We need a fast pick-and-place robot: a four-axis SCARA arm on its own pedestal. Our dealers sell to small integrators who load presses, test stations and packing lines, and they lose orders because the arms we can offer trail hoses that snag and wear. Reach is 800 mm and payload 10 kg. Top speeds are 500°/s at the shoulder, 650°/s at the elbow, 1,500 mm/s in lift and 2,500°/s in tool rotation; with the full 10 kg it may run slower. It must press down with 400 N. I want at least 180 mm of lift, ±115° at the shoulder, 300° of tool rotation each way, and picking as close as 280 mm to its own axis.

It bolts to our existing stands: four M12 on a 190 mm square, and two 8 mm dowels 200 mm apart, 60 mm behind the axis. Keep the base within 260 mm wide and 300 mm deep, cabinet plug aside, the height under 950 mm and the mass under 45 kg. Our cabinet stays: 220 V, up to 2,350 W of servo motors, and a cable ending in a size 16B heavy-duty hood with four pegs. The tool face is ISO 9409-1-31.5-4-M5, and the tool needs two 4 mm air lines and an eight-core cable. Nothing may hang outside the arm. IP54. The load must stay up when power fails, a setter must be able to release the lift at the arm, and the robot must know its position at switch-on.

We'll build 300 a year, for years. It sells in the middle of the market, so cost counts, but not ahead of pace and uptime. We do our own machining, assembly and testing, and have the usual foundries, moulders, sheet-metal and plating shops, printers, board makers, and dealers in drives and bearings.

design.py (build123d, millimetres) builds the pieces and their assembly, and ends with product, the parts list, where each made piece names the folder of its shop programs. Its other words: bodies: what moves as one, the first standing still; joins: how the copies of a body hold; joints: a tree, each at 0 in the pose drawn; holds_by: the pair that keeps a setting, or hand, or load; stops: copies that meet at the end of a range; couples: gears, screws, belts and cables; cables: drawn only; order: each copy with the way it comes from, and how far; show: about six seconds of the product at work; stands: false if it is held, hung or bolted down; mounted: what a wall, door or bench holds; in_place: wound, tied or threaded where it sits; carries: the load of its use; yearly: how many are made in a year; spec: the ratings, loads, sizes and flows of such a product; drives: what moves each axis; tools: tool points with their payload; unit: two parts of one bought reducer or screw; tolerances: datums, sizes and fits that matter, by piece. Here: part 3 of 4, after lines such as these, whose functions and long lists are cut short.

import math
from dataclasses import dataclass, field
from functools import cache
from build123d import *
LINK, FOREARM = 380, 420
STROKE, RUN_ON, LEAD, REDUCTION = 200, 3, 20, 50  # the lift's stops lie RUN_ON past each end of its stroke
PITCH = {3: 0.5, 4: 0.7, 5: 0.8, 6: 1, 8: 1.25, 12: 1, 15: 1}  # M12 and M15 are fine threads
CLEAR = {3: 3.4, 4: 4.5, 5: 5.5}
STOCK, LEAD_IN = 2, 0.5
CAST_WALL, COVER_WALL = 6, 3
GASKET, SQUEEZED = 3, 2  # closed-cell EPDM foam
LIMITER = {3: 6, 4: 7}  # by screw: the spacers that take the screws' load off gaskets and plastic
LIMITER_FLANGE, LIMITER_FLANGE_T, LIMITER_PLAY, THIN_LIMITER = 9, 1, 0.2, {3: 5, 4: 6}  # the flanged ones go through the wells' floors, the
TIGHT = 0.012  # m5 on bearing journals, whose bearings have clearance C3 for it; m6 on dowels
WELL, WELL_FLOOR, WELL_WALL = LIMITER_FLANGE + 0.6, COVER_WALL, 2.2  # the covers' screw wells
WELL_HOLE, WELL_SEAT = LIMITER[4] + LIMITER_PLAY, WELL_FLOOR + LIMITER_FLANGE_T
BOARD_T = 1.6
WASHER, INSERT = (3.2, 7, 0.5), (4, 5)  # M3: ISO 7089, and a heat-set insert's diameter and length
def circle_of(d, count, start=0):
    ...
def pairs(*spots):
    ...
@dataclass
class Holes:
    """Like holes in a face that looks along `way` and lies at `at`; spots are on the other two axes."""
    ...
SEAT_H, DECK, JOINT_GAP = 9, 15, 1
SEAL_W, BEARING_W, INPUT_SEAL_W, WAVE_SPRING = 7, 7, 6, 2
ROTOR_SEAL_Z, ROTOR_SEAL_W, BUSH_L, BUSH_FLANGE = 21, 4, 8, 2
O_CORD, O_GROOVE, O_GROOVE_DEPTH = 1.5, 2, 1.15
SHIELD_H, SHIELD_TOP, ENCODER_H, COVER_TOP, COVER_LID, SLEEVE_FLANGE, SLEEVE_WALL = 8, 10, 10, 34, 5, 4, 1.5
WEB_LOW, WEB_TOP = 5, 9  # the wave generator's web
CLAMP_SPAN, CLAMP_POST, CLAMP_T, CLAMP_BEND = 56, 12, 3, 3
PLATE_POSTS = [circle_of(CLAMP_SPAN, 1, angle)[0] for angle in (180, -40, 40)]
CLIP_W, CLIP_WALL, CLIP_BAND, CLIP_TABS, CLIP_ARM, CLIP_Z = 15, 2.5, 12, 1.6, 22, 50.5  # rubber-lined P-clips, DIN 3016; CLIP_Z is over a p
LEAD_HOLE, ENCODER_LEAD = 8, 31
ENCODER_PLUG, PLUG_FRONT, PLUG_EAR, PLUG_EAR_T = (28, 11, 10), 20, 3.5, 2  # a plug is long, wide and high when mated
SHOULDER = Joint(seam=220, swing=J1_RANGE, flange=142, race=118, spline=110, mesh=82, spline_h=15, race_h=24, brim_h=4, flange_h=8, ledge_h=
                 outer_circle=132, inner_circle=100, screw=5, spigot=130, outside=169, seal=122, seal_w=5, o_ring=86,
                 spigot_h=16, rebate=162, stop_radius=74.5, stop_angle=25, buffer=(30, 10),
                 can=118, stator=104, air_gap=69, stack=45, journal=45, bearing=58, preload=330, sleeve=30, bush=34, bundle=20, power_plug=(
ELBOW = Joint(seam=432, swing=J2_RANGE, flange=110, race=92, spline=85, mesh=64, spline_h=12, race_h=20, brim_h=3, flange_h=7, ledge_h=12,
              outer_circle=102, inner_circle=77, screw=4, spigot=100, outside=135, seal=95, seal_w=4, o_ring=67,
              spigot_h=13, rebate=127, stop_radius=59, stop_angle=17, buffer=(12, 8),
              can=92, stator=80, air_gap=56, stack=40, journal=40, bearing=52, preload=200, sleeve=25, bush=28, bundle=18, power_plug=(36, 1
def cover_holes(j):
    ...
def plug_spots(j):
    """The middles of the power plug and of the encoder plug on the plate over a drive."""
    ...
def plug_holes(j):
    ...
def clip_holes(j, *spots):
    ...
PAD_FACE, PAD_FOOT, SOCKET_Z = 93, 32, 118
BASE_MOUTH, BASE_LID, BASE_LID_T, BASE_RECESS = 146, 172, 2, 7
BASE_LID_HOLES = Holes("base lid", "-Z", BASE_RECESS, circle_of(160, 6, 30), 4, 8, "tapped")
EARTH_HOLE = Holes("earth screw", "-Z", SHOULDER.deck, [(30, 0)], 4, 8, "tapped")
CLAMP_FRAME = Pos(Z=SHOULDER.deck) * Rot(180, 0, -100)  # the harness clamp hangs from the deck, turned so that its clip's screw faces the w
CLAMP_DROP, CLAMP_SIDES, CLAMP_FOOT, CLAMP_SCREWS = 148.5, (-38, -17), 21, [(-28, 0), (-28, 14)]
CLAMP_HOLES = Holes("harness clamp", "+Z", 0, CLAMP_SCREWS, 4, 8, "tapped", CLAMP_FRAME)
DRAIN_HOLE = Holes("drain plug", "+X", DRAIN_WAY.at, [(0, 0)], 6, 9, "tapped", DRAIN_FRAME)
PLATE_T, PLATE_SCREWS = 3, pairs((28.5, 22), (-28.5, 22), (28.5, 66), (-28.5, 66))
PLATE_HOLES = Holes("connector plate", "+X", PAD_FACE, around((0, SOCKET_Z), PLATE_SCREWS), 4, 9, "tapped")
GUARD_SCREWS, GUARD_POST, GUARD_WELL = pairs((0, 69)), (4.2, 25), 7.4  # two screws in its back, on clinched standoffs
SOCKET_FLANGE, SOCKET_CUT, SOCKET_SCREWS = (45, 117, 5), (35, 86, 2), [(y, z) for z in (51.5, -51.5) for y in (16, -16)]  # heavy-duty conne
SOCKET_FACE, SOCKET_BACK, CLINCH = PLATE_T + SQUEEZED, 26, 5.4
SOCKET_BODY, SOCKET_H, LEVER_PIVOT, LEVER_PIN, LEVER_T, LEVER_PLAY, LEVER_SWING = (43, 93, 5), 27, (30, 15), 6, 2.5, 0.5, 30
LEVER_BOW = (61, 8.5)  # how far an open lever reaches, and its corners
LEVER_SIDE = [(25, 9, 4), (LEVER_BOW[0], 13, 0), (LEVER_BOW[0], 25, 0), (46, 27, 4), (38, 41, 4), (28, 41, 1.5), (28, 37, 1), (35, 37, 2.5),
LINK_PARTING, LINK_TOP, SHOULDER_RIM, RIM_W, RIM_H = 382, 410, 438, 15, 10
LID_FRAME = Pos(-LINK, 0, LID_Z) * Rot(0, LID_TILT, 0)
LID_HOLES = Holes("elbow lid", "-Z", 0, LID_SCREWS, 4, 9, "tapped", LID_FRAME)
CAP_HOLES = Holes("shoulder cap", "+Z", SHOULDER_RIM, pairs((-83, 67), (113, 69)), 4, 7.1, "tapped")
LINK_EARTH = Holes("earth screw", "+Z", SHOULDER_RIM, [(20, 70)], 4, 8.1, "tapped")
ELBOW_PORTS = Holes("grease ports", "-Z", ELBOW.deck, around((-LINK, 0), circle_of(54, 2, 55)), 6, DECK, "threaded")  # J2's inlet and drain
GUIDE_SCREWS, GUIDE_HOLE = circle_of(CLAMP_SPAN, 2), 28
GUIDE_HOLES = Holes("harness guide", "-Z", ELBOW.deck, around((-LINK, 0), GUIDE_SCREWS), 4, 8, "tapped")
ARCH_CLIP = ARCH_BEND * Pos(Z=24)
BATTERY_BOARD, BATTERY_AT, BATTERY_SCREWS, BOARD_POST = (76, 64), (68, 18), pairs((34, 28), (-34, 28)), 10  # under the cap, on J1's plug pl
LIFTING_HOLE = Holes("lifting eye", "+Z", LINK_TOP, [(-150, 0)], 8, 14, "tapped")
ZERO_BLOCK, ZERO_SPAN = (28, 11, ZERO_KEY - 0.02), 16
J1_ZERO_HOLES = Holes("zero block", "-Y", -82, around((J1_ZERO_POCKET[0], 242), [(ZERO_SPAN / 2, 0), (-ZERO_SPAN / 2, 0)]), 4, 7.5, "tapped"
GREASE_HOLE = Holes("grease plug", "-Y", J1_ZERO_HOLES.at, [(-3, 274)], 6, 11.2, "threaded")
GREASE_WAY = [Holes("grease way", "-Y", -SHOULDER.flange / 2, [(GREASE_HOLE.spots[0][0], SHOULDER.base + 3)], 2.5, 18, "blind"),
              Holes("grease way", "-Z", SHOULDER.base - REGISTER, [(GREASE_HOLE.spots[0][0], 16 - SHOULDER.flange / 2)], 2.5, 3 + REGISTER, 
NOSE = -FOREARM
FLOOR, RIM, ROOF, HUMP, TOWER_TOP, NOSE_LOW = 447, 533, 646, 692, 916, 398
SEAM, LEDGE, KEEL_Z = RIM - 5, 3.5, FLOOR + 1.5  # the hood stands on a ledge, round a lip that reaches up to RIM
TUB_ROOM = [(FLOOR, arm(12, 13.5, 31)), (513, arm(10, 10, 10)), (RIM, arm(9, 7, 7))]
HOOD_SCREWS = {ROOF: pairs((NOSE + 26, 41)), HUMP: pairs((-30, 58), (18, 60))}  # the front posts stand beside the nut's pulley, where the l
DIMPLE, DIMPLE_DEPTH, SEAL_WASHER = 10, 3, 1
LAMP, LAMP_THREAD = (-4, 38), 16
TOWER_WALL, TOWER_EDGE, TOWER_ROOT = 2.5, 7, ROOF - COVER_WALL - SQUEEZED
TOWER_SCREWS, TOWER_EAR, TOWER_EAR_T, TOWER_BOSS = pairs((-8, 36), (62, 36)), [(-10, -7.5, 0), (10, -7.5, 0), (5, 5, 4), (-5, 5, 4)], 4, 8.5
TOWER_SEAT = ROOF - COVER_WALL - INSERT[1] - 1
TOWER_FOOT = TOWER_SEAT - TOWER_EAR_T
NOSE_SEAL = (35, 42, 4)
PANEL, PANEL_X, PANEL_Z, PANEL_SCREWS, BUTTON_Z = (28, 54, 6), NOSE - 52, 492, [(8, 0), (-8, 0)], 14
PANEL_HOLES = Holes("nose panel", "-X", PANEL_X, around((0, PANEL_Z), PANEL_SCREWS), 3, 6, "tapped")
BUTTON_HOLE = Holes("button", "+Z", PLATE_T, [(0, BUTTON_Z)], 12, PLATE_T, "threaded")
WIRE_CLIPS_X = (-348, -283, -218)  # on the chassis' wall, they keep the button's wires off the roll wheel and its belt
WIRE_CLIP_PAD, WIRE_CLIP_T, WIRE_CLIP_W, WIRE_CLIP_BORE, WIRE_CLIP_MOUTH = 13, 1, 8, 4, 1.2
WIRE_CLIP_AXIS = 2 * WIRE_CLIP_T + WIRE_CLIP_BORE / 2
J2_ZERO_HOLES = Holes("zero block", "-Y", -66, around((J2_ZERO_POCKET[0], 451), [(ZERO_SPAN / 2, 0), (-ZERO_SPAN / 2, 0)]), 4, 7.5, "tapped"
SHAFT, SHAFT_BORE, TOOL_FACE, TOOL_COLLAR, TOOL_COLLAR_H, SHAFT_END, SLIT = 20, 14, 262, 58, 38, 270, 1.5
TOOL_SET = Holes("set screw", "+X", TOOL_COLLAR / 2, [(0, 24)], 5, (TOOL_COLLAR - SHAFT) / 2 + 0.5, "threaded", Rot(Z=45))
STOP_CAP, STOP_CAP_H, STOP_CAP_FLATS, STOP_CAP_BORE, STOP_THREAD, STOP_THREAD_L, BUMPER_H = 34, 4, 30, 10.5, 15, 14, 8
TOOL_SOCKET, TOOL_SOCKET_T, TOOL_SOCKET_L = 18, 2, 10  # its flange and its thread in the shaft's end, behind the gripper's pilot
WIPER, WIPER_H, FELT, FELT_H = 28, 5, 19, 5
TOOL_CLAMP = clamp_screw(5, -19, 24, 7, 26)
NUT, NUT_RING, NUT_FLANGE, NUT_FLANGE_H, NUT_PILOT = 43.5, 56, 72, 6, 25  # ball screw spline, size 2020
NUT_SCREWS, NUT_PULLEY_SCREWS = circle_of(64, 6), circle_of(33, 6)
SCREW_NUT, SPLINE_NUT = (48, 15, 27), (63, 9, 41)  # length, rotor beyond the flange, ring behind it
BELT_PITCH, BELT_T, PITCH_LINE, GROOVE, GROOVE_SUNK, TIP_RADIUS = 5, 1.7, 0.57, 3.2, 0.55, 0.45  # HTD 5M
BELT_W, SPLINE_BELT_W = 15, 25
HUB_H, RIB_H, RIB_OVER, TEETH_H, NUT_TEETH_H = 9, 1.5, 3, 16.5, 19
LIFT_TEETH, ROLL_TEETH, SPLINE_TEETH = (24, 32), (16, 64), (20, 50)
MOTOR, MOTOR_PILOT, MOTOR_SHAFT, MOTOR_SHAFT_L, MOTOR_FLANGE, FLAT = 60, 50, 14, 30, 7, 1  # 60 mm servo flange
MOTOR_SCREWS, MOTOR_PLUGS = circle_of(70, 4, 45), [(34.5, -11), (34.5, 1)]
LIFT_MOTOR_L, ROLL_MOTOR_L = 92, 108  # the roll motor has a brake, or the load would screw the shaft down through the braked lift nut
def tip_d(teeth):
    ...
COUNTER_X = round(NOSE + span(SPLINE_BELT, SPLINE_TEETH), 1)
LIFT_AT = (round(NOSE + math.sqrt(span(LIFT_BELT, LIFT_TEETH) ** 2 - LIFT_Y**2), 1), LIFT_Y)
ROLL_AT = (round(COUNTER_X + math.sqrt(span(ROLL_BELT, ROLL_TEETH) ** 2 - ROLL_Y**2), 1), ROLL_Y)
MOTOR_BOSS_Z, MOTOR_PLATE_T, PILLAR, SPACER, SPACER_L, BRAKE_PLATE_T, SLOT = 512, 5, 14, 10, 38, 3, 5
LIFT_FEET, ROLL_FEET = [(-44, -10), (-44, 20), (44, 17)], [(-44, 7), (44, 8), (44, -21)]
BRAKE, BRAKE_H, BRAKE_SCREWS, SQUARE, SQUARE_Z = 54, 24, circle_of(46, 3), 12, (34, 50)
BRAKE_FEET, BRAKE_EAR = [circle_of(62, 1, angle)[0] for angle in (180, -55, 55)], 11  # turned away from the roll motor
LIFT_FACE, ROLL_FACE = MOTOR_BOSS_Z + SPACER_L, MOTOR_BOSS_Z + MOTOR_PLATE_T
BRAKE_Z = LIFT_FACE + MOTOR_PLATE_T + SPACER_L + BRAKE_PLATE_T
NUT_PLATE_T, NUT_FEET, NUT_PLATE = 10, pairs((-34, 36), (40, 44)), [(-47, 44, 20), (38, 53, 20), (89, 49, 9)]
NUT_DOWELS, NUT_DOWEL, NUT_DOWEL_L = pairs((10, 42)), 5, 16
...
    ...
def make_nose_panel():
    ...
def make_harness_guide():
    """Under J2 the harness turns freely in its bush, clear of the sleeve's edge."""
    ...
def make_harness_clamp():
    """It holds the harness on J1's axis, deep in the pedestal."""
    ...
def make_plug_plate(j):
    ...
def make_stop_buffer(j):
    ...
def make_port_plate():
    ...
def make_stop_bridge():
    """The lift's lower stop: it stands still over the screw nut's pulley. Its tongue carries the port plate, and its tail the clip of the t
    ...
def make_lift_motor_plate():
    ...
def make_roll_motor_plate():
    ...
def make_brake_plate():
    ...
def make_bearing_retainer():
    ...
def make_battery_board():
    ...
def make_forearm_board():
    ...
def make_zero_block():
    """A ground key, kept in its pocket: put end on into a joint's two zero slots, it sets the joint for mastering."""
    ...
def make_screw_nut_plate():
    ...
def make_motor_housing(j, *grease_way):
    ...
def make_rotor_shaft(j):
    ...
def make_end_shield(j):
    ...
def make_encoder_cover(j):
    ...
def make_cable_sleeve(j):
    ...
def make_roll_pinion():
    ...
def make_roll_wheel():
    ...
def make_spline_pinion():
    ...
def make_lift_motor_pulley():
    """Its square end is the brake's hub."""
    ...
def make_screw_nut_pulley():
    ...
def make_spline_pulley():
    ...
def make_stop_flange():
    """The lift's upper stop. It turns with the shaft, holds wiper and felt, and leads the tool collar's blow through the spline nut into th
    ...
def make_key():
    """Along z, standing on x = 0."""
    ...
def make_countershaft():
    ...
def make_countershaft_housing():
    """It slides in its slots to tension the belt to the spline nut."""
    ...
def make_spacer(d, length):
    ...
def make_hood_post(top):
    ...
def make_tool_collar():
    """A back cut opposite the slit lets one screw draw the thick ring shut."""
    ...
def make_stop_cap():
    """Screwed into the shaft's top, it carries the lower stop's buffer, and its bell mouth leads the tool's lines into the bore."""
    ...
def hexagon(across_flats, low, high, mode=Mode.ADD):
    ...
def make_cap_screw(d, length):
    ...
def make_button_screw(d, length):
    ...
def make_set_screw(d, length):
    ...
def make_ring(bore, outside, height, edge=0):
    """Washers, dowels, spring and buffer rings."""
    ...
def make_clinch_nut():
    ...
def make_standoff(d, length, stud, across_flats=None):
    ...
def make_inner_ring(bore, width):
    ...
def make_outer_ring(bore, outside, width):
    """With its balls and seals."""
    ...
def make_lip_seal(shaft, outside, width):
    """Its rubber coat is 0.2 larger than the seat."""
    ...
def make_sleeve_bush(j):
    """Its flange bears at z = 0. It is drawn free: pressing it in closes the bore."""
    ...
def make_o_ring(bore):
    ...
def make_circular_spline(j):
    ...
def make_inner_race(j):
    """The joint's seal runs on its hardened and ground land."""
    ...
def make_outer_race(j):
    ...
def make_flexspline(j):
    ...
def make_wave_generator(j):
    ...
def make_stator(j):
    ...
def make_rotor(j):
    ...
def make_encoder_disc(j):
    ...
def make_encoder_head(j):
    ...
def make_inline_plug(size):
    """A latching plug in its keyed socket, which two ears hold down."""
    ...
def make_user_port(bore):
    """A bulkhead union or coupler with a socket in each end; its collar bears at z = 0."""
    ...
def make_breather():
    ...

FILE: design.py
def make_tool_socket():
    return turned([(0, -TOOL_SOCKET_L - 6), (SHAFT_BORE - 1, -TOOL_SOCKET_L - 6), (SHAFT_BORE - 1, -TOOL_SOCKET_L), (STOP_THREAD, -TOOL_SOCKET_L, 0.7), (STOP_THREAD, 0), (TOOL_SOCKET, 0),
                   (TOOL_SOCKET, TOOL_SOCKET_T, LEAD_IN), (12, TOOL_SOCKET_T, LEAD_IN), (12, -TOOL_SOCKET_L + 2), (0, -TOOL_SOCKET_L + 2)])


def make_harness_clip(bundle, reach=CLIP_ARM):
    """About the harness' axis, drawn shut; its tabs lie on a face at -y."""
    face = bundle / 2 + CLIP_WALL
    with BuildPart() as clip:
        Cylinder(face, CLIP_W)
        with BuildSketch(Plane.XZ.offset(face - CLIP_TABS)):
            with Locations((-reach / 2, 0)):
                SlotCenterToCenter(reach, CLIP_BAND)
            with Locations((-reach, 0)):
                Circle(CLEAR[5] / 2, mode=Mode.SUBTRACT)
            split(bisect_by=Plane.YZ.offset(-1), keep=Keep.BOTTOM)
        extrude(amount=CLIP_TABS)
        Cylinder(bundle / 2, CLIP_W, mode=Mode.SUBTRACT)
    return clip.part


def make_wire_clip():
    """Its pad sticks on at z = 0, and the wires run along x."""
    with BuildPart() as clip:
        Box(WIRE_CLIP_PAD, WIRE_CLIP_PAD, WIRE_CLIP_T, align=LOW)
        with BuildSketch(Plane.YZ):
            Rectangle(WIRE_CLIP_BORE, WIRE_CLIP_AXIS, align=(Align.CENTER, Align.MIN))
            with Locations((0, WIRE_CLIP_AXIS)):
                Circle(WIRE_CLIP_BORE / 2 + WIRE_CLIP_T)
                Circle(WIRE_CLIP_BORE / 2, mode=Mode.SUBTRACT)
                Rectangle(WIRE_CLIP_MOUTH, WIRE_CLIP_BORE, align=(Align.CENTER, Align.MIN), mode=Mode.SUBTRACT)
        extrude(amount=WIRE_CLIP_W / 2, both=True)
    return clip.part


def make_guide_bush():
    """It snaps into the guide from below; its flange bears at z = 0."""
    bore, top = ELBOW.sleeve - 2 * SLEEVE_WALL, CLAMP_T + 2
    return turned([(bore, -2.5, 1.5), (GUIDE_HOLE + 4, -2.5, LEAD_IN), (GUIDE_HOLE + 4, 0), (GUIDE_HOLE - 0.1, 0), (GUIDE_HOLE - 0.1, CLAMP_T + 0.05), (GUIDE_HOLE + 0.7, CLAMP_T + 0.05), (GUIDE_HOLE - 0.6, top),
                   (GUIDE_HOLE - 2.4, top), (GUIDE_HOLE - 2.4, -1), (bore + 2, -1), (bore + 2, top), (bore, top, LEAD_IN)])


def make_cover_limiter(length):
    """Its foot stands on the metal, and its flange keeps the screw's head off the plastic."""
    return turned([(4.3, 0), (LIMITER[4], 0), (LIMITER[4], length), (LIMITER_FLANGE, length), (LIMITER_FLANGE, length + LIMITER_FLANGE_T), (4.3, length + LIMITER_FLANGE_T)])


def make_grommet(bore, hole, wall, lip):
    outside = hole + lip + 1
    return turned([(bore, -lip), (outside, -lip, lip / 3), (outside, 0), (hole, 0), (hole, wall), (outside, wall), (outside, wall + lip, lip / 3), (bore, wall + lip)])


def make_heavy_socket():
    pin = SOCKET_BODY[0] + 2 * (LEVER_PLAY + LEVER_T + 1)
    with BuildPart() as socket:
        extrude(plan(0, oblong(*SOCKET_FLANGE)), 5)
        extrude(plan(0, oblong(*SOCKET_BODY)), SOCKET_H)
        extrude(plan(0, oblong(SOCKET_CUT[0] - 1, SOCKET_CUT[1] - 6, 2)), -SOCKET_BACK)
        with Locations(*[(0, side * LEVER_PIVOT[0], LEVER_PIVOT[1]) for side in (1, -1)]):
            Cylinder(LEVER_PIN / 2, pin, rotation=(0, 90, 0))
        with BuildSketch(Plane.XY.offset(SOCKET_H)):
            with GridLocations(1, 19, 1, 4):
                RectangleRounded(32, 16, 2)
        extrude(amount=-8, mode=Mode.SUBTRACT)
        pierce(SOCKET_SCREWS, CLEAR[4], 0, 5)
    return socket.part


def make_socket_lever():
    """Pushed up, its hooks ride over two of the hood's pegs and draw the hood onto its seal."""
    half = SOCKET_BODY[0] / 2 + LEVER_PLAY + LEVER_T
    bow = oblong(2 * half, 2 * LEVER_BOW[0], LEVER_BOW[1])
    with BuildPart() as lever:
        with BuildSketch():
            add(plan(0, bow))
            add(plan(0, bow, LEVER_T), mode=Mode.SUBTRACT)
        extrude(amount=2 * SOCKET_H)
        extrude(Plane.YZ * outline(LEVER_SIDE), half, both=True, mode=Mode.INTERSECT)
        drill(Holes("", "+X", half, [LEVER_PIVOT], LEVER_PIN + 0.1, 2 * half))
    return lever.part


def make_earth_lug():
    with BuildPart() as lug:
        with BuildSketch():
            Circle(4)
            Rectangle(14, 4, align=(Align.MIN, Align.CENTER))
            Circle(2.15, mode=Mode.SUBTRACT)
        extrude(amount=1)
        with Locations((8, 0, 0)):
            Box(6, 4, 4, align=(Align.MIN, Align.CENTER, Align.MIN))
    return lug.part


def make_servo_case(length):
    with BuildPart() as case:
        extrude(plan(0, oblong(MOTOR, MOTOR, 3)), -length)
        with BuildSketch(Plane.XY.offset(-MOTOR_FLANGE)):
            with Locations(*circle_of(76, 4, 45)):
                RectangleRounded(14, 14, 4.5)
        extrude(amount=-length, mode=Mode.SUBTRACT)
        Cylinder(MOTOR_PILOT / 2, 3, align=LOW)
        with Locations(*[(MOTOR / 2 - 9, y, 6 - length) for _, y in MOTOR_PLUGS]):
            Box(17.5, 11, 24, align=(Align.MIN, Align.CENTER, Align.MIN))
        pierce(MOTOR_SCREWS, CLEAR[5], -MOTOR_FLANGE, 0)
        pierce([(0, 0)], MOTOR_SHAFT + 0.1, -40, 3)
    return case.part


def make_servo_shaft():
    with BuildPart() as shaft:
        revolve(section(ring(0, MOTOR_SHAFT - 0.02, -40, MOTOR_SHAFT_L, LEAD_IN)), Axis.Z)
        with Locations(*[Rot(Z=angle) * Pos(MOTOR_SHAFT / 2 - FLAT, 0, MOTOR_PLATE_T + 1) for angle in (0, 90)]):
            Box(3, MOTOR_SHAFT, MOTOR_SHAFT_L, align=(Align.MIN, Align.CENTER, Align.MIN), mode=Mode.SUBTRACT)
    return shaft.part


def make_brake_body():
    return turned([(SQUARE + 10, 0), (BRAKE, 0), (BRAKE, BRAKE_H, 1), (SQUARE + 10, BRAKE_H), (SQUARE + 10, 7), (39, 7), (39, 3), (SQUARE + 10, 3)],
                  Holes("", "+Z", BRAKE_H, BRAKE_SCREWS, CLEAR[3], BRAKE_H))


def make_brake_disc():
    with BuildPart() as friction_disc:
        with BuildSketch(Plane.XY.offset(3.05)):
            Circle(19)
            Rectangle(SQUARE + 0.1, SQUARE + 0.1, mode=Mode.SUBTRACT)
        extrude(amount=3.9)
    return friction_disc.part


def make_nut_ring(size):
    """The flanged outer ring in which a nut turns; the flange bears at z = 0."""
    return turned([(NUT + 0.1, -size[2]), (NUT_RING - 0.02, -size[2], LEAD_IN), (NUT_RING - 0.02, 0), (NUT_FLANGE, 0), (NUT_FLANGE, NUT_FLANGE_H), (NUT + 0.1, NUT_FLANGE_H),
                   (NUT + 0.1, -4), (NUT + 4.1, -6), (NUT + 4.1, -12), (NUT + 0.1, -14)], Holes("", "+Z", NUT_FLANGE_H, NUT_SCREWS, CLEAR[4], NUT_FLANGE_H))


def make_nut(size, spline=False):
    top = NUT_FLANGE_H + size[1]
    low = top - size[0]
    with BuildPart() as nut:
        revolve(section([(SHAFT + 0.06, low), (NUT, low), (NUT, -14), (NUT + 4, -12), (NUT + 4, -6), (NUT, -4), (NUT, top), (NUT_PILOT, top), (NUT_PILOT, top - 3), (SHAFT + 0.06, top - 3)]), Axis.Z)
        if spline:
            with Locations(*[(0, y, low) for y in (SHAFT / 2 + 0.6, -SHAFT / 2 - 0.6)]):
                Cylinder(1.57, size[0] - 3, align=LOW)
        pierce(NUT_PULLEY_SCREWS, 4, top - 8, top)
    return nut.part


def make_shaft():
    """Hardened and ground as sold. Hollow, with a ball screw's groove, two spline grooves, a thread in each end and a flat whose end holds the tool collar's set screw."""
    length, radius = SHAFT_TOP - SHAFT_END, SHAFT / 2
    thread = Wire([Edge.make_helix(LEAD, LEAD, radius + 0.9)])
    groove = Solid.sweep(Face(Wire.make_circle(1.6, Plane((radius + 0.9, 0, 0), z_dir=(0, 1, 0)))), thread, is_frenet=True).moved(Rot(Z=90))
    with BuildPart() as shaft:
        revolve(section(ring(SHAFT_BORE, SHAFT, 0, length, LEAD_IN)), Axis.Z)
        for z in range(TOOL_FACE + TOOL_COLLAR_H + 6 - SHAFT_END, int(length - STOP_THREAD_L - LEAD), LEAD):
            add(groove.moved(Pos(Z=z)), mode=Mode.SUBTRACT, clean=False)
        pierce(pairs((0, radius + 0.6)), 3.2, 0, length)
        pierce([(0, 0)], STOP_THREAD, length - STOP_THREAD_L - 2, length)
        pierce([(0, 0)], STOP_THREAD, 0, TOOL_SOCKET_L + 2)
        with Locations(TOOL_SET.frame * Pos(radius - FLAT, 0, TOOL_FACE + TOOL_SET.spots[0][1] - TOOL_SET.d / 2 - SHAFT_END)):
            Box(3, SHAFT, 12, align=(Align.MIN, Align.CENTER, Align.MIN), mode=Mode.SUBTRACT)
    return shaft.part


def make_wiper():
    """Two noses fill the spline grooves; the felt ring behind it swells into the ball screw's groove."""
    with BuildPart() as wiper:
        revolve(section(ring(SHAFT - 0.2, WIPER, 0, WIPER_H, 0.5)), Axis.Z)
        with Locations(*pairs((0, SHAFT / 2 + 0.6))):
            Cylinder(1.65, WIPER_H, align=LOW)
    return wiper.part


def make_belt(teeth, centres, width):
    small, large = tip_d(teeth[0]) / 2, tip_d(teeth[1]) / 2
    lean = math.asin((large - small) / centres)
    way = Vector(math.sin(lean), math.cos(lean))

    def loop(grow):
        a, b = way * (small + grow), Vector(-centres, 0) + way * (large + grow)
        c, d = Vector(b.X, -b.Y), Vector(a.X, -a.Y)
        return Wire([Edge.make_line(a, b), Edge.make_three_point_arc(b, (-centres - large - grow, 0), c), Edge.make_line(c, d), Edge.make_three_point_arc(d, (small + grow, 0), a)])

    return cut_flat(Face(loop(BELT_T), [loop(0)]), width)


def make_lamp():
    with BuildPart() as lamp:
        revolve(section([(0, -14), (LAMP_THREAD, -14), (LAMP_THREAD, 0), (26, 0), (26, 15), (0, 15)]), Axis.Z)
        fillet(lamp.edges().sort_by(Axis.Z)[-1], 10)
    return lamp.part


def make_lamp_nut():
    with BuildPart() as nut:
        hexagon(20, 0, 4)
        pierce([(0, 0)], LAMP_THREAD, 0, 4)
    return nut.part


def make_button():
    return turned([(0, -17), (10, -17), (10, -9), (12, -9), (12, 0), (15, 0), (15, 1.5, 0.5), (9, 1.5), (9, 2), (0, 2)])


# ================================================================ places
FRAME = Rot(Z=90)  # the robot is laid out with its arm along -X, and stands with it along -Y
AT_J1, AT_J2 = Pos(0, 0, SHOULDER.seat), Pos(-LINK, 0, ELBOW.seat)
ARM, TIP = Pos(-LINK, 0, 0), Pos(-LINK - FOREARM, 0, 0)
PLATE = Location(Plane((PAD_FACE + SQUEEZED, 0, SOCKET_Z), x_dir=(0, 1, 0), z_dir=(1, 0, 0)))
SOCKET = PLATE * Pos(Z=SOCKET_FACE)
LEVERS = [SOCKET, SOCKET * Rot(Z=180)]
J1_PLATE, J2_PLATE = AT_J1 * Pos(Z=SHOULDER.lid + CLAMP_POST), AT_J2 * Pos(Z=ELBOW.lid + CLAMP_POST)
GUIDE = AT_J2 * Pos(Z=-DECK - CLAMP_POST - CLAMP_T)
J1_CLIPS, J2_CLIPS = [CLAMP_FRAME * Pos(Z=CLAMP_DROP), J1_PLATE * Pos(Z=CLIP_Z)], [ARCH_CLIP, J2_PLATE * Pos(Z=CLIP_Z)]
BATTERY = J1_PLATE * Pos(*BATTERY_AT, CLAMP_T + BOARD_POST)
BOARD = ARM * Pos(ARM_BOARD_X, 0, POST_PAD + BOARD_POST)
NOSE_PANEL = ARM * Location(Plane((PANEL_X - SQUEEZED, 0, PANEL_Z), x_dir=(0, -1, 0), z_dir=(-1, 0, 0)))
LIFT, ROLL, COUNTER = ARM * Pos(*LIFT_AT, LIFT_FACE), ARM * Pos(*ROLL_AT, ROLL_FACE), ARM * Pos(COUNTER_X, 0, 0)
LIFT_PULLEY, ROLL_PINION = LIFT * Pos(Z=MOTOR_PLATE_T + 1), ROLL * OVER * Pos(Z=MOTOR_PLATE_T + 1)
WHEEL, SPLINE_PINION = COUNTER * Pos(Z=WHEEL_Z), COUNTER * Pos(Z=PINION_Z) * OVER
AT_SCREW_NUT, AT_SPLINE_NUT = TIP * Pos(Z=RIM + NUT_PLATE_T), TIP * Pos(Z=FLOOR) * OVER
NUT_PULLEY, SPLINE_PULLEY = TIP * Pos(Z=LIFT_PULLEY_Z), TIP * Pos(Z=SPLINE_PULLEY_Z) * OVER
TOOL = TIP * Pos(Z=TOOL_FACE)
AT_PORTS = TIP * Pos(Z=BRIDGE_TOP + PORT_POST)
AT_LINE_CLIP = TIP * Location(Plane((LINE_CLIP_X, 0, BRIDGE_TOP + CLIP_WALL + LINE_CLIP / 2), x_dir=(0, -1, 0), z_dir=(-1, 0, 0)))
USER_PORTS = [AT_PORTS * place for place in PORT_HOLES.places()]
LUGS = [Pos(*EARTH_HOLE.spots[0], SHOULDER.deck) * Rot(Z=-90) * OVER, Pos(*LINK_EARTH.spots[0], SHOULDER_RIM) * Rot(Z=-90), ARM * Pos(*ARM_EARTH.spots[0], POST_PAD) * Rot(Z=-90)]
SUNK = Pos(Z=-(GASKET - SQUEEZED) / 2)  # a gasket is squeezed from both sides


def on(place, spots, z, down=False):
    return [place * Pos(x, y, z) * (OVER if down else Location()) for x, y in spots]


def at(place, holes, above):
    return [place * spot for spot in holes.places(above)]


def copies(piece, *groups):
    return [place * piece for group in groups for place in group]


def plug_places(place, j):
    return on(place, plug_spots(j), j.lid + CLAMP_POST + CLAMP_T)


def buffer_places(j, x=0):
    top = j.neck + j.spigot_h
    return [Pos(x, 0, top - j.buffer_t) * Rot(Z=j.buffer_angle), Pos(x, 0, top) * OVER * Rot(Z=j.buffer_angle)]


def zero_place(holes):
    (x0, z), (x1, _) = holes.spots
    return Location(Plane(((x0 + x1) / 2, holes.at, z), x_dir=(1, 0, 0), z_dir=(0, -1, 0)))


def on_wall(x):
    """Inside the chassis' wall at +y, halfway up the band under its rim; x runs along the wall and z into the room."""
    low, high = [Vector(x, y0 + (y1 - y0) * (x - x0) / (x1 - x0), z) for z, ((x0, y0, _), (x1, y1, _)) in TUB_ROOM[1:]]
    along = low - Vector(*TUB_ROOM[1][1][0][:2], low.Z)
    return ARM * Location(Plane((low + high) / 2, x_dir=along, z_dir=along.cross(high - low)))


def belt_between(small, large, z, teeth, width=BELT_W):
    way = Vector(*small) - Vector(*large)
    return ARM * Pos(*small, z) * Rot(Z=math.degrees(math.atan2(way.Y, way.X))) * make_belt(teeth, way.length, width)


if __name__ == "__main__":
    A, B = SHOULDER, ELBOW
    posts = on(J1_PLATE, PLATE_POSTS, -CLAMP_POST) + on(J2_PLATE, PLATE_POSTS, -CLAMP_POST) + GUIDE_HOLES.places()
    clip_screws = [place * clip_holes(j, (-CLIP_ARM, 0)).places(CLIP_TABS)[0] for j, clips in ((A, J1_CLIPS), (B, J2_CLIPS)) for place in clips]
    hub_screws = [place * spot for place in (LIFT_PULLEY, ROLL_PINION) for holes in set_screws() for spot in holes.places(-1)]
    board_posts = on(BATTERY, BATTERY_SCREWS, -BOARD_POST) + on(BOARD, ARM_BOARD_SCREWS, -BOARD_POST)
    dimples = [place for top, spots in HOOD_SCREWS.items() for place in on(ARM, spots, top - DIMPLE_DEPTH)]
    drives = ((AT_J1, A), (AT_J2, B))
    plugs = [plug_places(*drive) for drive in drives]
    grease_plugs = GREASE_HOLE.places() + DRAIN_HOLE.places() + ELBOW_PORTS.places()
    counter_ends = [COUNTER * Pos(Z=COUNTER_ENDS[0]) * OVER, COUNTER * Pos(Z=COUNTER_ENDS[1])]
    guard_seats, tower_seats = on(PLATE, GUARD_SCREWS, GUARD_POST[1]), on(TIP, TOWER_SCREWS, TOWER_FOOT, True)
    plate_feet = on(LIFT, LIFT_FEET, MOTOR_PLATE_T) + on(ROLL, ROLL_FEET, 0)
    assembly = Compound(children=[
        Location() * make_pedestal(),  # Pedestal-1
        Pos(Z=BASE_RECESS - SQUEEZED) * SUNK * make_gasket(base_gasket_blank()),  # Base gasket-1
        Pos(Z=BASE_RECESS - SQUEEZED - BASE_LID_T) * make_base_lid(),  # Base lid-1
        *copies(make_button_screw(4, 10), BASE_LID_HOLES.places(SQUEEZED + BASE_LID_T)),  # Base lid screw
        PLATE * Pos(Z=-SQUEEZED) * SUNK * make_gasket(connector_gasket_blank()),  # Connector gasket-1
        PLATE * make_connector_plate(),  # Connector plate-1
        *copies(make_button_screw(4, 12), PLATE_HOLES.places(SQUEEZED + PLATE_T)),  # Connector plate screw
        PLATE * Pos(Z=PLATE_T) * SUNK * make_gasket(socket_gasket_blank()),  # Socket gasket-1
        SOCKET * make_heavy_socket(),  # Main socket-1
        *copies(make_socket_lever(), LEVERS),  # Socket lever
        *copies(make_cap_screw(4, 16), on(PLATE, SOCKET_SCREWS, SOCKET_FACE + 5)),  # Socket screw
        *copies(make_clinch_nut(), on(PLATE, SOCKET_SCREWS, 0, True)),  # Clinch nut
        BATTERY * make_battery_board(),  # Battery board-1
        PLATE * Pos(Z=PLATE_T) * make_connector_cover(),  # Connector cover-1
        *copies(make_ring(3, *GUARD_POST), on(PLATE, GUARD_SCREWS, 0)),  # Clinch standoff
        *copies(make_button_screw(3, 8), [place * Pos(Z=WASHER[2]) for place in guard_seats]),  # Connector cover screw
        *copies(make_earth_lug(), LUGS),  # Earth lug
        *copies(make_cap_screw(4, 8), [place * Pos(Z=1) for place in LUGS]),  # Earth screw

        Location() * make_inner_link(),  # Inner link-1
        Pos(Z=SHOULDER_RIM) * SUNK * make_gasket(cap_gasket_blank()),  # Cap gasket-1
        Location() * make_shoulder_cap(),  # Shoulder cap-1
        *copies(make_cap_screw(4, 12), CAP_HOLES.places(SQUEEZED + WELL_SEAT)),  # Cap screw
        LID_FRAME * Pos(Z=-SQUEEZED) * SUNK * make_gasket(lid_gasket_blank()),  # Lid gasket-1
        LID_FRAME * Pos(Z=-SQUEEZED) * make_elbow_lid(),  # Elbow lid-1
        *copies(make_cap_screw(4, 12), LID_HOLES.places(SQUEEZED + WELL_SEAT)),  # Elbow lid screw
        *copies(make_ring(6.1, 10, SEAL_WASHER), grease_plugs),  # Plug seal washer
        *copies(make_button_screw(6, 8), [place * Pos(Z=SEAL_WASHER) for place in grease_plugs]),  # Grease plug
        LIFTING_HOLE.places()[0] * make_button_screw(8, 10),  # Lifting plug-1
        *copies(make_zero_block(), [zero_place(J1_ZERO_HOLES), ARM * zero_place(J2_ZERO_HOLES)]),  # Zero block
        *copies(make_cap_screw(4, 10), J1_ZERO_HOLES.places(ZERO_BLOCK[2]), at(ARM, J2_ZERO_HOLES, ZERO_BLOCK[2])),  # Zero block screw

        AT_J1 * make_circular_spline(A),  # J1 circular spline-1
        AT_J1 * make_inner_race(A),  # J1 output bearing inner ring-1
        AT_J1 * make_outer_race(A),  # J1 output bearing outer ring-1
        AT_J1 * make_flexspline(A),  # J1 flexspline-1
        AT_J1 * make_wave_generator(A),  # J1 wave generator-1
        *copies(make_cap_screw(A.screw, 40), on(AT_J1, A.inner_screws, -DECK, True)),  # J1 output screw
        *copies(make_cap_screw(A.screw, 45), on(AT_J1, A.outer_screws, A.spline_h + 1, True)),  # J1 reducer screw
        AT_J1 * Pos(Z=O_CORD / 2 - O_GROOVE_DEPTH - 0.17) * make_o_ring(A.o_ring),  # J1 O-ring-1
        AT_J1 * Pos(Z=A.spline_h + 1) * make_lip_seal(A.spline, A.seal, A.seal_w),  # J1 joint seal-1
        AT_J1 * Pos(Z=-SEAL_W) * make_lip_seal(A.sleeve, A.sleeve_seal, SEAL_W),  # J1 sleeve seal-1
        AT_J1 * Pos(Z=-SEAL_W - BUSH_FLANGE) * make_sleeve_bush(A),  # J1 sleeve bush-1
        AT_J1 * Pos(Z=ROTOR_SEAL_Z + ROTOR_SEAL_W) * OVER * make_lip_seal(A.sleeve, A.rotor_seal, ROTOR_SEAL_W),  # J1 rotor seal-1
        AT_J1 * Pos(Z=A.base + INPUT_SEAL_W) * OVER * make_lip_seal(A.journal, A.input_seal, INPUT_SEAL_W),  # J1 input seal-1
        AT_J1 * make_motor_housing(A, *GREASE_WAY),  # J1 motor housing-1
        AT_J1 * make_stator(A),  # J1 stator-1
        AT_J1 * make_rotor(A),  # J1 rotor-1
        AT_J1 * make_rotor_shaft(A),  # J1 rotor shaft-1
        *copies(make_inner_ring(A.journal, BEARING_W), [AT_J1 * Pos(Z=z) for z in (A.low_bearing, A.high_bearing)]),  # J1 rotor bearing inner ring
        *copies(make_outer_ring(A.journal, A.bearing, BEARING_W), [AT_J1 * Pos(Z=z) for z in (A.low_bearing, A.high_bearing)]),  # J1 rotor bearing outer ring
        AT_J1 * Pos(Z=A.high_bearing + BEARING_W) * make_ring(A.bearing - 5, A.bearing - 0.4, WAVE_SPRING),  # J1 wave spring-1
        AT_J1 * make_end_shield(A),  # J1 end shield-1
        AT_J1 * make_encoder_disc(A),  # J1 encoder disc-1
        AT_J1 * make_encoder_head(A),  # J1 encoder head-1
        AT_J1 * make_encoder_cover(A),  # J1 encoder cover-1
        AT_J1 * make_cable_sleeve(A),  # J1 cable sleeve-1

        AT_J2 * make_circular_spline(B),  # J2 circular spline-1
        AT_J2 * make_inner_race(B),  # J2 output bearing inner ring-1
        AT_J2 * make_outer_race(B),  # J2 output bearing outer ring-1
        AT_J2 * make_flexspline(B),  # J2 flexspline-1
        AT_J2 * make_wave_generator(B),  # J2 wave generator-1
        *copies(make_cap_screw(B.screw, 35), on(AT_J2, B.inner_screws, -DECK, True)),  # J2 output screw
        *copies(make_cap_screw(B.screw, 40), on(AT_J2, B.outer_screws, B.spline_h + 1, True)),  # J2 reducer screw
        AT_J2 * Pos(Z=O_CORD / 2 - O_GROOVE_DEPTH - 0.17) * make_o_ring(B.o_ring),  # J2 O-ring-1
        AT_J2 * Pos(Z=B.spline_h + 1) * make_lip_seal(B.spline, B.seal, B.seal_w),  # J2 joint seal-1
        AT_J2 * Pos(Z=-SEAL_W) * make_lip_seal(B.sleeve, B.sleeve_seal, SEAL_W),  # J2 sleeve seal-1
        AT_J2 * Pos(Z=-SEAL_W - BUSH_FLANGE) * make_sleeve_bush(B),  # J2 sleeve bush-1
        AT_J2 * Pos(Z=ROTOR_SEAL_Z + ROTOR_SEAL_W) * OVER * make_lip_seal(B.sleeve, B.rotor_seal, ROTOR_SEAL_W),  # J2 rotor seal-1
        AT_J2 * Pos(Z=B.base + INPUT_SEAL_W) * OVER * make_lip_seal(B.journal, B.input_seal, INPUT_SEAL_W),  # J2 input seal-1
        AT_J2 * make_motor_housing(B),  # J2 motor housing-1
        AT_J2 * make_stator(B),  # J2 stator-1
        AT_J2 * make_rotor(B),  # J2 rotor-1
        AT_J2 * make_rotor_shaft(B),  # J2 rotor shaft-1
        *copies(make_inner_ring(B.journal, BEARING_W), [AT_J2 * Pos(Z=z) for z in (B.low_bearing, B.high_bearing)]),  # J2 rotor bearing inner ring
        *copies(make_outer_ring(B.journal, B.bearing, BEARING_W), [AT_J2 * Pos(Z=z) for z in (B.low_bearing, B.high_bearing)]),  # J2 rotor bearing outer ring
        AT_J2 * Pos(Z=B.high_bearing + BEARING_W) * make_ring(B.bearing - 5, B.bearing - 0.4, WAVE_SPRING),  # J2 wave spring-1
        AT_J2 * make_end_shield(B),  # J2 end shield-1
        AT_J2 * make_encoder_disc(B),  # J2 encoder disc-1
        AT_J2 * make_encoder_head(B),  # J2 encoder head-1
        AT_J2 * make_encoder_cover(B),  # J2 encoder cover-1
        AT_J2 * make_cable_sleeve(B),  # J2 cable sleeve-1

        *copies(make_cap_screw(3, 10), on(AT_J1, A.generator_screws, WEB_LOW, True), on(AT_J2, B.generator_screws, WEB_LOW, True)),  # Generator screw
        *copies(make_cap_screw(3, 16), *[on(place, j.encoder_screws, j.top + SHIELD_TOP + ENCODER_H) for place, j in drives]),  # Encoder screw
        *copies(make_cap_screw(3, 40), on(AT_J1, A.can_screws, A.lid), on(AT_J2, B.can_screws, B.lid)),  # Motor cover screw
        *copies(make_cap_screw(3, 10), on(AT_J1, A.sleeve_screws, A.lid + SLEEVE_FLANGE), on(AT_J2, B.sleeve_screws, B.lid + SLEEVE_FLANGE)),  # Sleeve screw
        *copies(make_cap_screw(3, 20), *[on(place, j.holding_screws, j.base + j.flange_h) for place, j in drives]),  # Holding screw

        *copies(make_grommet(5, LEAD_HOLE, COVER_LID, 1.5), *[at(place, cover_holes(j)[3], -COVER_LID) for place, j in drives]),  # Lead grommet
        plugs[0][0] * make_inline_plug(A.power_plug),  # Power socket-1
        plugs[1][0] * make_inline_plug(B.power_plug),  # Slim power socket-1
        *copies(make_inline_plug(ENCODER_PLUG), [encoder for _, encoder in plugs]),  # Encoder socket
        *copies(make_button_screw(3, 6), *[at(place * Pos(Z=j.lid + CLAMP_POST), plug_holes(j), PLUG_EAR_T) for place, j in drives]),  # Plug screw
        *copies(make_stop_buffer(A), buffer_places(A)),  # J1 stop buffer
        *copies(make_stop_buffer(B), buffer_places(B, -LINK)),  # J2 stop buffer
        *copies(make_standoff(4, CLAMP_POST, 6), posts),  # Clamp post
        J1_PLATE * make_plug_plate(A),  # J1 plug plate-1
        J2_PLATE * make_plug_plate(B),  # J2 plug plate-1
        GUIDE * make_harness_guide(),  # Harness guide-1
        GUIDE * make_guide_bush(),  # Guide bush-1
        CLAMP_FRAME * make_harness_clamp(),  # Harness clamp-1
        *copies(make_cap_screw(4, 10), [place * Pos(Z=CLAMP_POST + CLAMP_T) for place in posts], CLAMP_HOLES.places(CLAMP_T)),  # Harness clamp screw
        *copies(make_harness_clip(A.bundle), J1_CLIPS),  # J1 harness clip
        *copies(make_harness_clip(B.bundle), J2_CLIPS),  # J2 harness clip
        AT_LINE_CLIP * make_harness_clip(LINE_CLIP, LINE_CLIP_ARM),  # Tool line clip-1
        *copies(make_cap_screw(5, 8), clip_screws, on(TIP, LINE_CLIP_HOLE.spots, BRIDGE_TOP + CLIP_TABS)),  # Clip screw

        ARM * make_forearm_chassis(),  # Forearm chassis-1
        AT_SPLINE_NUT * make_nut_ring(SPLINE_NUT),  # Spline nut ring-1
        AT_SPLINE_NUT * make_nut(SPLINE_NUT, spline=True),  # Spline nut-1
        AT_SCREW_NUT * make_nut_ring(SCREW_NUT),  # Screw nut ring-1
        AT_SCREW_NUT * make_nut(SCREW_NUT),  # Screw nut-1
        *copies(make_cap_screw(4, 16), on(AT_SPLINE_NUT, NUT_SCREWS, NUT_FLANGE_H), on(AT_SCREW_NUT, NUT_SCREWS, NUT_FLANGE_H)),  # Nut ring screw
        SPLINE_PULLEY * make_spline_pulley(),  # Spline pulley-1
        NUT_PULLEY * make_screw_nut_pulley(),  # Screw nut pulley-1
        *copies(make_cap_screw(4, 20), at(SPLINE_PULLEY, NUT_PULLEY_HOLES[1], 0), at(NUT_PULLEY, NUT_PULLEY_HOLES[1], 0)),  # Pulley screw
        SPLINE_PULLEY * make_stop_flange(),  # Stop flange-1
        *copies(make_button_screw(4, 10), at(SPLINE_PULLEY, FLANGE_SCREWS, 0)),  # Stop flange screw
        SPLINE_PULLEY * Pos(Z=NUT_PULLEY_H) * make_ring(FELT, WIPER, FELT_H),  # Felt ring-1
        SPLINE_PULLEY * Pos(Z=NUT_PULLEY_H + FELT_H) * make_wiper(),  # Wiper-1
        *copies(make_ring(0, NUT_DOWEL + TIGHT, NUT_DOWEL_L, LEAD_IN), at(ARM, DOWEL_BOSSES, -DOWEL_BOSSES.depth)),  # Nut plate dowel
        TIP * Pos(Z=RIM) * make_screw_nut_plate(),  # Screw nut plate-1
        *copies(make_cap_screw(5, 20), at(ARM, NUT_BOSSES, NUT_PLATE_T)),  # Nut plate screw
        TIP * Pos(Z=SHAFT_END) * make_shaft(),  # Shaft-1
        TIP * Pos(Z=SHAFT_TOP) * make_stop_cap(),  # Stop cap-1
        *copies(make_ring(SHAFT + 1, STOP_CAP, BUMPER_H), [TIP * Pos(Z=z - BUMPER_H) for z in (SHAFT_TOP, NOSE_LOW)]),  # Bumper
        *copies(make_spacer(SPACER, BRIDGE_POST), on(TIP, BRIDGE_FEET, RIM + NUT_PLATE_T)),  # Bridge post
        TIP * Pos(Z=BRIDGE_TOP - BRIDGE_T) * make_stop_bridge(),  # Stop bridge-1
        *copies(make_cap_screw(5, 60), on(TIP, BRIDGE_FEET, BRIDGE_TOP)),  # Bridge screw
        TOOL * make_tool_collar(),  # Tool collar-1
        TOOL * TOOL_CLAMP[1].places()[0] * make_cap_screw(5, 20),  # Tool collar screw-1
        TOOL * TOOL_SET.places(SHAFT / 2 - FLAT + 16 - TOOL_COLLAR / 2)[0] * make_set_screw(5, 16),  # Tool set screw-1

        LIFT * make_servo_case(LIFT_MOTOR_L),  # Lift motor-1
        LIFT * make_servo_shaft(),  # Lift motor shaft-1
        LIFT * make_lift_motor_plate(),  # Lift motor plate-1
        LIFT_PULLEY * make_lift_motor_pulley(),  # Lift motor pulley-1
        belt_between(LIFT_AT, (NOSE, 0), LIFT_PULLEY.position.Z + HUB_H + RIB_H + 0.5, LIFT_TEETH),  # Lift belt-1
        *copies(make_spacer(PILLAR, SPACER_L), on(LIFT, LIFT_FEET, -SPACER_L)),  # Motor pillar
        *copies(make_spacer(SPACER, SPACER_L), on(LIFT, BRAKE_FEET, MOTOR_PLATE_T)),  # Spacer
        *copies(make_cap_screw(5, 55), on(LIFT, LIFT_FEET, MOTOR_PLATE_T + 1)),  # Lift plate screw
        LIFT * Pos(Z=MOTOR_PLATE_T + SPACER_L) * make_brake_plate(),  # Brake plate-1
        *copies(make_cap_screw(4, 45), on(LIFT, BRAKE_FEET, BRAKE_Z - LIFT_FACE)),  # Brake plate screw
        LIFT * Pos(Z=BRAKE_Z - LIFT_FACE) * make_brake_body(),  # Brake-1
        LIFT * Pos(Z=BRAKE_Z - LIFT_FACE) * make_brake_disc(),  # Brake disc-1
        *copies(make_cap_screw(3, 30), on(LIFT, BRAKE_SCREWS, BRAKE_Z - LIFT_FACE + BRAKE_H)),  # Brake screw

        ROLL * OVER * make_servo_case(ROLL_MOTOR_L),  # Roll motor-1
        ROLL * OVER * make_servo_shaft(),  # Roll motor shaft-1
        ROLL * Pos(Z=-MOTOR_PLATE_T) * make_roll_motor_plate(),  # Roll motor plate-1
        *copies(make_cap_screw(5, 16), on(ROLL, ROLL_FEET, 1)),  # Roll plate screw
        *copies(make_ring(5.3, 10, 1), plate_feet),  # Plate washer
        *copies(make_cap_screw(5, 12), on(LIFT, MOTOR_SCREWS, -MOTOR_FLANGE, True), on(ROLL, MOTOR_SCREWS, MOTOR_FLANGE)),  # Motor screw
        ROLL_PINION * make_roll_pinion(),  # Roll pinion-1
        SPLINE_PINION * make_spline_pinion(),  # Spline pinion-1
        WHEEL * make_roll_wheel(),  # Roll wheel-1
        *copies(make_set_screw(4, 5), hub_screws),  # Pulley set screw
        belt_between(ROLL_AT, (COUNTER_X, 0), WHEEL_Z + RIB_H + 0.5, ROLL_TEETH),  # Roll belt-1
        belt_between((COUNTER_X, 0), (NOSE, 0), COUNTER_ENDS[0] + 0.5, SPLINE_TEETH, SPLINE_BELT_W),  # Spline belt-1
        COUNTER * make_countershaft(),  # Countershaft-1
        *copies(make_key(), [COUNTER * Pos(MOTOR_SHAFT / 2 - KEY_SUNK, 0, z) for z in KEY_MIDDLES]),  # Key
        *copies(make_ring(COUNTER_BEARING[0] + 0.1, COUNTER_BEARING[0] + 5, COUNTER_RING), [COUNTER * Pos(Z=z) for z in (PINION_Z, COUNTER_TOP)]),  # Spacer ring
        *copies(make_ring(5.3, 20, END_WASHER), counter_ends),  # End washer
        *copies(make_cap_screw(5, 12), [place * Pos(Z=END_WASHER) for place in counter_ends]),  # End screw
        COUNTER * make_countershaft_housing(),  # Countershaft housing-1
        *copies(make_inner_ring(*COUNTER_BEARING[::2]), [COUNTER * Pos(Z=z) for z in COUNTER_BEARINGS]),  # Countershaft bearing inner ring
        *copies(make_outer_ring(*COUNTER_BEARING), [COUNTER * Pos(Z=z) for z in COUNTER_BEARINGS]),  # Countershaft bearing outer ring
        COUNTER * Pos(Z=COUNTER_TOP) * make_bearing_retainer(),  # Bearing retainer-1
        *copies(make_button_screw(3, 8), at(COUNTER, RETAINER_HOLES, RETAINER_T)),  # Retainer screw
        *copies(make_ring(4.3, 9, 0.8), at(ARM, COUNTER_HOLES, COUNTER_FLANGE_H)),  # Housing washer
        *copies(make_cap_screw(4, 16), at(ARM, COUNTER_HOLES, COUNTER_FLANGE_H + 0.8)),  # Housing screw

        BOARD * make_forearm_board(),  # Forearm board-1
        *copies(make_standoff(3, BOARD_POST, 6), board_posts),  # Board post
        *copies(make_button_screw(3, 6), [place * Pos(Z=BOARD_POST + BOARD_T) for place in board_posts]),  # Board screw
        NOSE_PANEL * Pos(Z=-SQUEEZED) * SUNK * make_gasket(panel_gasket_blank()),  # Panel gasket-1
        NOSE_PANEL * make_nose_panel(),  # Nose panel-1
        *copies(make_button_screw(3, 10), at(ARM, PANEL_HOLES, SQUEEZED + PLATE_T)),  # Nose panel screw
        NOSE_PANEL * BUTTON_HOLE.places()[0] * make_button(),  # Brake button-1
        *copies(make_wire_clip(), [on_wall(x) for x in WIRE_CLIPS_X]),  # Wire clip
        TIP * Pos(Z=FLOOR - SQUEEZED) * SUNK * make_gasket(nose_gasket_blank()),  # Nose gasket-1
        TIP * make_nose_cover(),  # Nose cover-1
        *copies(make_cap_screw(4, 12), at(ARM, NOSE_HOLES, SQUEEZED + WELL_SEAT)),  # Nose cover screw
        TIP * Pos(Z=NOSE_LOW + NOSE_SEAL[2]) * OVER * make_lip_seal(*NOSE_SEAL),  # Nose seal-1
        *copies(make_user_port(4), USER_PORTS[:2]),  # Air union
        USER_PORTS[2] * make_user_port(7),  # Tool coupler-1
        *copies(make_standoff(4, PORT_POST, 6), on(TIP, PORT_FEET, BRIDGE_TOP)),  # Port post
        AT_PORTS * make_port_plate(),  # Port plate-1
        *copies(make_button_screw(4, 8), on(AT_PORTS, PORT_FEET, PORT_T)),  # Port plate screw
        TIP * Pos(Z=SHAFT_END) * OVER * make_tool_socket(),  # Tool socket-1
        *copies(make_breather(), at(ARM, VENT_HOLES, 0)),  # Breather
        *copies(make_hood_post(ROOF), on(ARM, HOOD_SCREWS[ROOF], RIM + NUT_PLATE_T)),  # Short hood post
        *copies(make_hood_post(HUMP), at(ARM, POST_HOLES, 0)),  # Long hood post
        ARM * Pos(Z=SEAM) * SUNK * make_gasket(hood_gasket_blank()),  # Hood gasket-1
        ARM * make_hood(),  # Hood-1
        *copies(make_ring(4.1, 9, SEAL_WASHER), dimples),  # Hood seal washer
        *copies(make_button_screw(4, 10), [place * Pos(Z=SEAL_WASHER) for place in dimples]),  # Hood screw
        ARM * Pos(*LAMP, HUMP) * make_ring(LAMP_THREAD + 0.1, 24, SEAL_WASHER),  # Lamp seal washer-1
        ARM * Pos(*LAMP, HUMP + SEAL_WASHER) * make_lamp(),  # Lamp-1
        ARM * Pos(*LAMP, HUMP - COVER_WALL) * OVER * make_lamp_nut(),  # Lamp nut-1
        *copies(turned(ring(3, INSERT[0], -INSERT[1], 0)), on(TIP, TOWER_SCREWS, TOWER_SEAT, True)),  # Insert
        TIP * Pos(Z=TOWER_ROOT) * SUNK * make_gasket(tower_gasket_blank()),  # Tower gasket-1
        TIP * make_tower(),  # Tower-1
        *copies(make_ring(*WASHER), guard_seats, tower_seats),  # Cover washer
        *copies(make_button_screw(3, 10), [place * Pos(Z=WASHER[2]) for place in tower_seats]),  # Tower screw
        *copies(make_ring(4.3, LIMITER[4], SQUEEZED), *[holes.places() for holes in (BASE_LID_HOLES, PLATE_HOLES)], on(PLATE, SOCKET_SCREWS, PLATE_T)),  # M4 limiter
        *copies(make_ring(3.2, LIMITER[3], SQUEEZED), at(ARM, PANEL_HOLES, 0)),  # M3 limiter
        *copies(make_cover_limiter(SQUEEZED + WELL_FLOOR), CAP_HOLES.places(), LID_HOLES.places(), at(ARM, NOSE_HOLES, 0)),  # Cover limiter
        *copies(make_ring(4.3, THIN_LIMITER[4], COVER_WALL), [place * Pos(Z=-COVER_WALL) for place in dimples]),  # Hood limiter
        *copies(make_ring(3.2, THIN_LIMITER[3], TOWER_EAR_T), on(TIP, TOWER_SCREWS, TOWER_FOOT)),  # Tower limiter
    ])
    assembly.locate(FRAME)


# ================================================================ product
BLACK, RED = "#2a2b2d paint", "#d8121e plastic"
BLACK_PLASTIC, ALU = "#2a2b2d plastic", "aluminium 6061-T6"
UP, DOWN = [0, 0, 1], [0, 0, -1]


def standing(vector, digits=3):
    """A point or direction of the layout, as the robot stands."""
    return [round(v, digits) + 0 for v in (FRAME * Pos(*vector)).position]


def made(name, material, finish):
    return {name: {"folder": name.lower().replace(" ", "_"), "material": material, "finish": finish}}


def bought(name, grams, finish="steel", material="steel", **more):
    return {"bought": name, "grams": grams, "finish": finish, "material": material, **more}


def threads(spots, d, start, end, male=False, pitch=None):
    return [{"male": male, "d": d, "pitch": pitch or PITCH[d], "from": [x, y, start], "to": [x, y, end]} for x, y in spots]


def each(name, first, last=None):
    """Copies 1 to first, or first to last."""
    return [f"{name}-{k}" for k in (range(first, last + 1) if last else range(1, first + 1))]


def one(*names):
    return [f"{name}-1" for name in names]


def drive_pieces(n, j, size, watts, grams):
    reducer = f"strain wave reducer, hollow hat type with crossed roller bearing, size {size}, {REDUCTION}:1"
    motor, bearing, encoder = f"frameless servo motor {j.stator} x {j.stack}, 220 V {watts} W, with thermal protector", f"ball bearing 680{j.journal // 5}-2RS C3, {j.journal} x {j.bearing} x {BEARING_W}", f"hollow absolute encoder, 23 bit, 5 V, bore {j.journal - 4}"
    seal = dict(finish="black rubber", material="rubber NBR")
    return {
        **made(f"{n} motor housing", ALU, "anodised aluminium"), **made(f"{n} end shield", ALU, "anodised aluminium"), **made(f"{n} encoder cover", ALU, "anodised aluminium"),
        **made(f"{n} rotor shaft", "alloy steel 42CrMo4", "steel"), **made(f"{n} cable sleeve", "steel C45", "steel"),
        **made(f"{n} plug plate", "mild steel S235", "zinc steel"), **made(f"{n} stop buffer", "aluminium 1050-H14", "aluminium"),
        f"{n} circular spline": bought(reducer, grams[0]),
        f"{n} output bearing inner ring": bought(reducer, grams[1], threads=threads(j.inner_screws, j.screw, j.spline_h, j.spline_h + 2.4 * j.screw)),
        f"{n} output bearing outer ring": bought(reducer, grams[2], threads=threads(j.holding_screws, 3, j.base - j.brim_h, j.base - j.brim_h - 12)),
        f"{n} flexspline": bought(reducer, grams[3]), f"{n} wave generator": bought(reducer, grams[4]),
        f"{n} stator": bought(motor, grams[5], "copper"), f"{n} rotor": bought(motor, grams[6], "blackened steel"),
        f"{n} rotor bearing inner ring": bought(bearing, 12), f"{n} rotor bearing outer ring": bought(bearing, 25),
        f"{n} wave spring": bought(f"nested wave spring for a {j.bearing} bearing, {j.preload} N at {WAVE_SPRING} high", 4, material="spring steel"),
        f"{n} encoder disc": bought(encoder, 25), f"{n} encoder head": bought(encoder, 40, "green plastic", "PBT-GF30"),
        f"{n} joint seal": bought(f"shaft seal {j.spline} x {j.seal} x {j.seal_w} NBR", 15, **seal),
        f"{n} sleeve seal": bought(f"shaft seal {j.sleeve} x {j.sleeve_seal} x {SEAL_W} NBR", 7, **seal),
        f"{n} input seal": bought(f"shaft seal {j.journal} x {j.input_seal} x {INPUT_SEAL_W} FKM", 8, "black rubber", "rubber FKM"),
        f"{n} rotor seal": bought(f"shaft seal {j.sleeve} x {j.rotor_seal} x {ROTOR_SEAL_W} FKM", 3, "black rubber", "rubber FKM"),
        f"{n} sleeve bush": bought(f"flanged plain bush {j.sleeve} x {j.bush} x {BUSH_L}", 4, "grey plastic", "acetal (POM)"),
        f"{n} harness clip": bought(f"rubber-lined P-clip DIN 3016, {j.bundle} x {CLIP_BAND}", 9, "zinc steel"),
        f"{n} O-ring": {"bought": f"ORING {j.o_ring}x{O_CORD}", "material": "rubber NBR"},
    }


def drive_bodies(n, k):
    """Of drive k: what is fast to the link under it, what rides with the link over it, and its rotor."""
    under = one(*[f"{n} {part}" for part in ("circular spline", "output bearing inner ring", "O-ring", "sleeve seal", "sleeve bush", "harness clip")]) + each(f"{n} output screw", 16) + [f"Clip screw-{2 * k - 1}"]
    over = (one(*[f"{n} {part}" for part in ("output bearing outer ring", "flexspline", "joint seal", "input seal", "motor housing", "stator", "wave spring", "end shield",
                                             "encoder head", "encoder cover", "cable sleeve", "plug plate")])
            + each(f"{n} reducer screw", 12) + each(f"{n} rotor bearing outer ring", 2) + each(f"{n} stop buffer", 2)
            + [f"{n} harness clip-2", f"Clip screw-{2 * k}", POWER_SOCKETS[n], f"Encoder socket-{k}", f"Zero block-{k}"]
            + [copy for name, count in {"Encoder screw": 4, "Motor cover screw": 6, "Sleeve screw": 3, "Holding screw": 2, "Lead grommet": 2, "Plug screw": 4,
                                        "Zero block screw": 2, "Clamp post": 3, "Harness clamp screw": 3}.items() for copy in share(name, count, k)])
    rotor = one(f"{n} rotor shaft", f"{n} rotor", f"{n} rotor seal", f"{n} wave generator", f"{n} encoder disc") + each(f"{n} rotor bearing inner ring", 2) + share("Generator screw", 6, k)
    return under, over, rotor


def share(name, count, k):
    """The k-th set of so many copies."""
    return each(name, count * (k - 1) + 1, count * k)


def drive_joins(n, link, lower):
    return [[f"{n} stator-1", f"{n} motor housing-1", "glue"], [f"{n} rotor-1", f"{n} rotor shaft-1", "glue"], [f"{n} encoder disc-1", f"{n} rotor shaft-1", "glue"],
            *[[ring_, f"{n} rotor shaft-1", "press"] for ring_ in each(f"{n} rotor bearing inner ring", 2)], [f"{n} rotor bearing outer ring-1", f"{n} motor housing-1", "glue"],
            [f"{n} input seal-1", f"{n} motor housing-1", "press"], [f"{n} rotor seal-1", f"{n} rotor shaft-1", "press"], [f"{n} joint seal-1", f"{n} output bearing outer ring-1", "press"],
            *[[f"{n} {part}-1", lower, "press"] for part in ("sleeve bush", "sleeve seal")], *[[buffer, link, "glue"] for buffer in each(f"{n} stop buffer", 2)]]


def put(names, way=None, travel=300):
    step = {"put": names if isinstance(names, list) else [names if names[0] == "@" or names[-1].isdigit() else f"{names}-1"]}
    return {**step, "from": standing(way, 6), "travel": travel} if way else step


def group(name, *steps):
    return {"group": name, "steps": list(steps)}


def bearing_rings(name, k):
    return [f"{name} inner ring-{k}", f"{name} outer ring-{k}"]


def drive_steps(n, k):
    """A drive is built and run as one unit, and goes into its casting from below."""
    return [
        group(f"{n} drive",
              put(f"{n} motor housing"), put(f"{n} stator", UP),
              group(f"{n} rotor", put(f"{n} rotor shaft"), put(f"{n} rotor seal", UP), put(f"{n} rotor", UP),
                    put(bearing_rings(f"{n} rotor bearing", 1), DOWN), put(bearing_rings(f"{n} rotor bearing", 2), UP)),
              put(f"@{n} rotor", UP), put(f"{n} input seal", DOWN), put(f"{n} wave spring", UP), put(f"{n} end shield", UP),
              put(one(f"{n} encoder head", f"{n} encoder disc"), UP), put(share("Encoder screw", 4, k), UP),
              group(f"{n} cover", put(f"{n} encoder cover"), put(share("Lead grommet", 2, k), UP)), put(f"@{n} cover", UP), put(share("Motor cover screw", 6, k), UP),
              put(one(*[f"{n} {part}" for part in ("flexspline", "output bearing outer ring", "output bearing inner ring", "circular spline", "wave generator")]), DOWN),
              put(share("Holding screw", 2, k), UP), put(share("Generator screw", 6, k), DOWN), put(f"{n} joint seal", DOWN), put(f"{n} cable sleeve", UP), put(share("Sleeve screw", 3, k), UP)),
        put(f"@{n} drive", DOWN), put(each(f"{n} reducer screw", 12), DOWN), put(each(f"{n} stop buffer", 2), DOWN),
        put(f"Zero block-{k}", [0, -1, 0]), put(share("Zero block screw", 2, k), [0, -1, 0])]


def deck_steps(n):
    return [put(f"{n} sleeve bush", UP), put(one(f"{n} O-ring", f"{n} sleeve seal"), UP)]


def grease_steps(first, last, way):
    return [put(each("Plug seal washer", first, last), way), put(each("Grease plug", first, last), way)]


def clip_steps(name, k, place):
    way = list(place.y_axis.direction)
    return [put(name, way, 40), put(f"Clip screw-{k}", way, 40)]


def plug_steps(n, k):
    return [put(share("Clamp post", 3, k), UP), put(f"{n} plug plate", UP), put(share("Harness clamp screw", 3, k), UP), put([POWER_SOCKETS[n], f"Encoder socket-{k}"], UP), put(share("Plug screw", 4, k), UP)]


def board_steps(name, k):
    return [put(share("Board post", 4, k), UP), put(name, UP), put(share("Board screw", 4, k), UP)]


def cover_steps(where, cover, screw, way):
    return [put(f"{where} gasket", way), put(cover, way), put(LIMITERS[where], way), put(each(screw, 4), way)]


def gasket_steps(where, way):
    return [put(f"{where} gasket", way), put(LIMITERS[where], way)]


def earth_steps(k, way):
    return [put(f"Earth lug-{k}", way), put(f"Earth screw-{k}", way)]


def hub_steps(k, side):
    return [put(f"Pulley set screw-{2 * k - 1}", [1, 0, 0]), put(f"Pulley set screw-{2 * k}", [0, side, 0])]


def keyed_steps(k, name, way):
    return [put(f"Spacer ring-{k}", way), put(f"Key-{k}", [1, 0, 0], 8), put(name, way), put(f"End washer-{k}", way), put(f"End screw-{k}", way)]
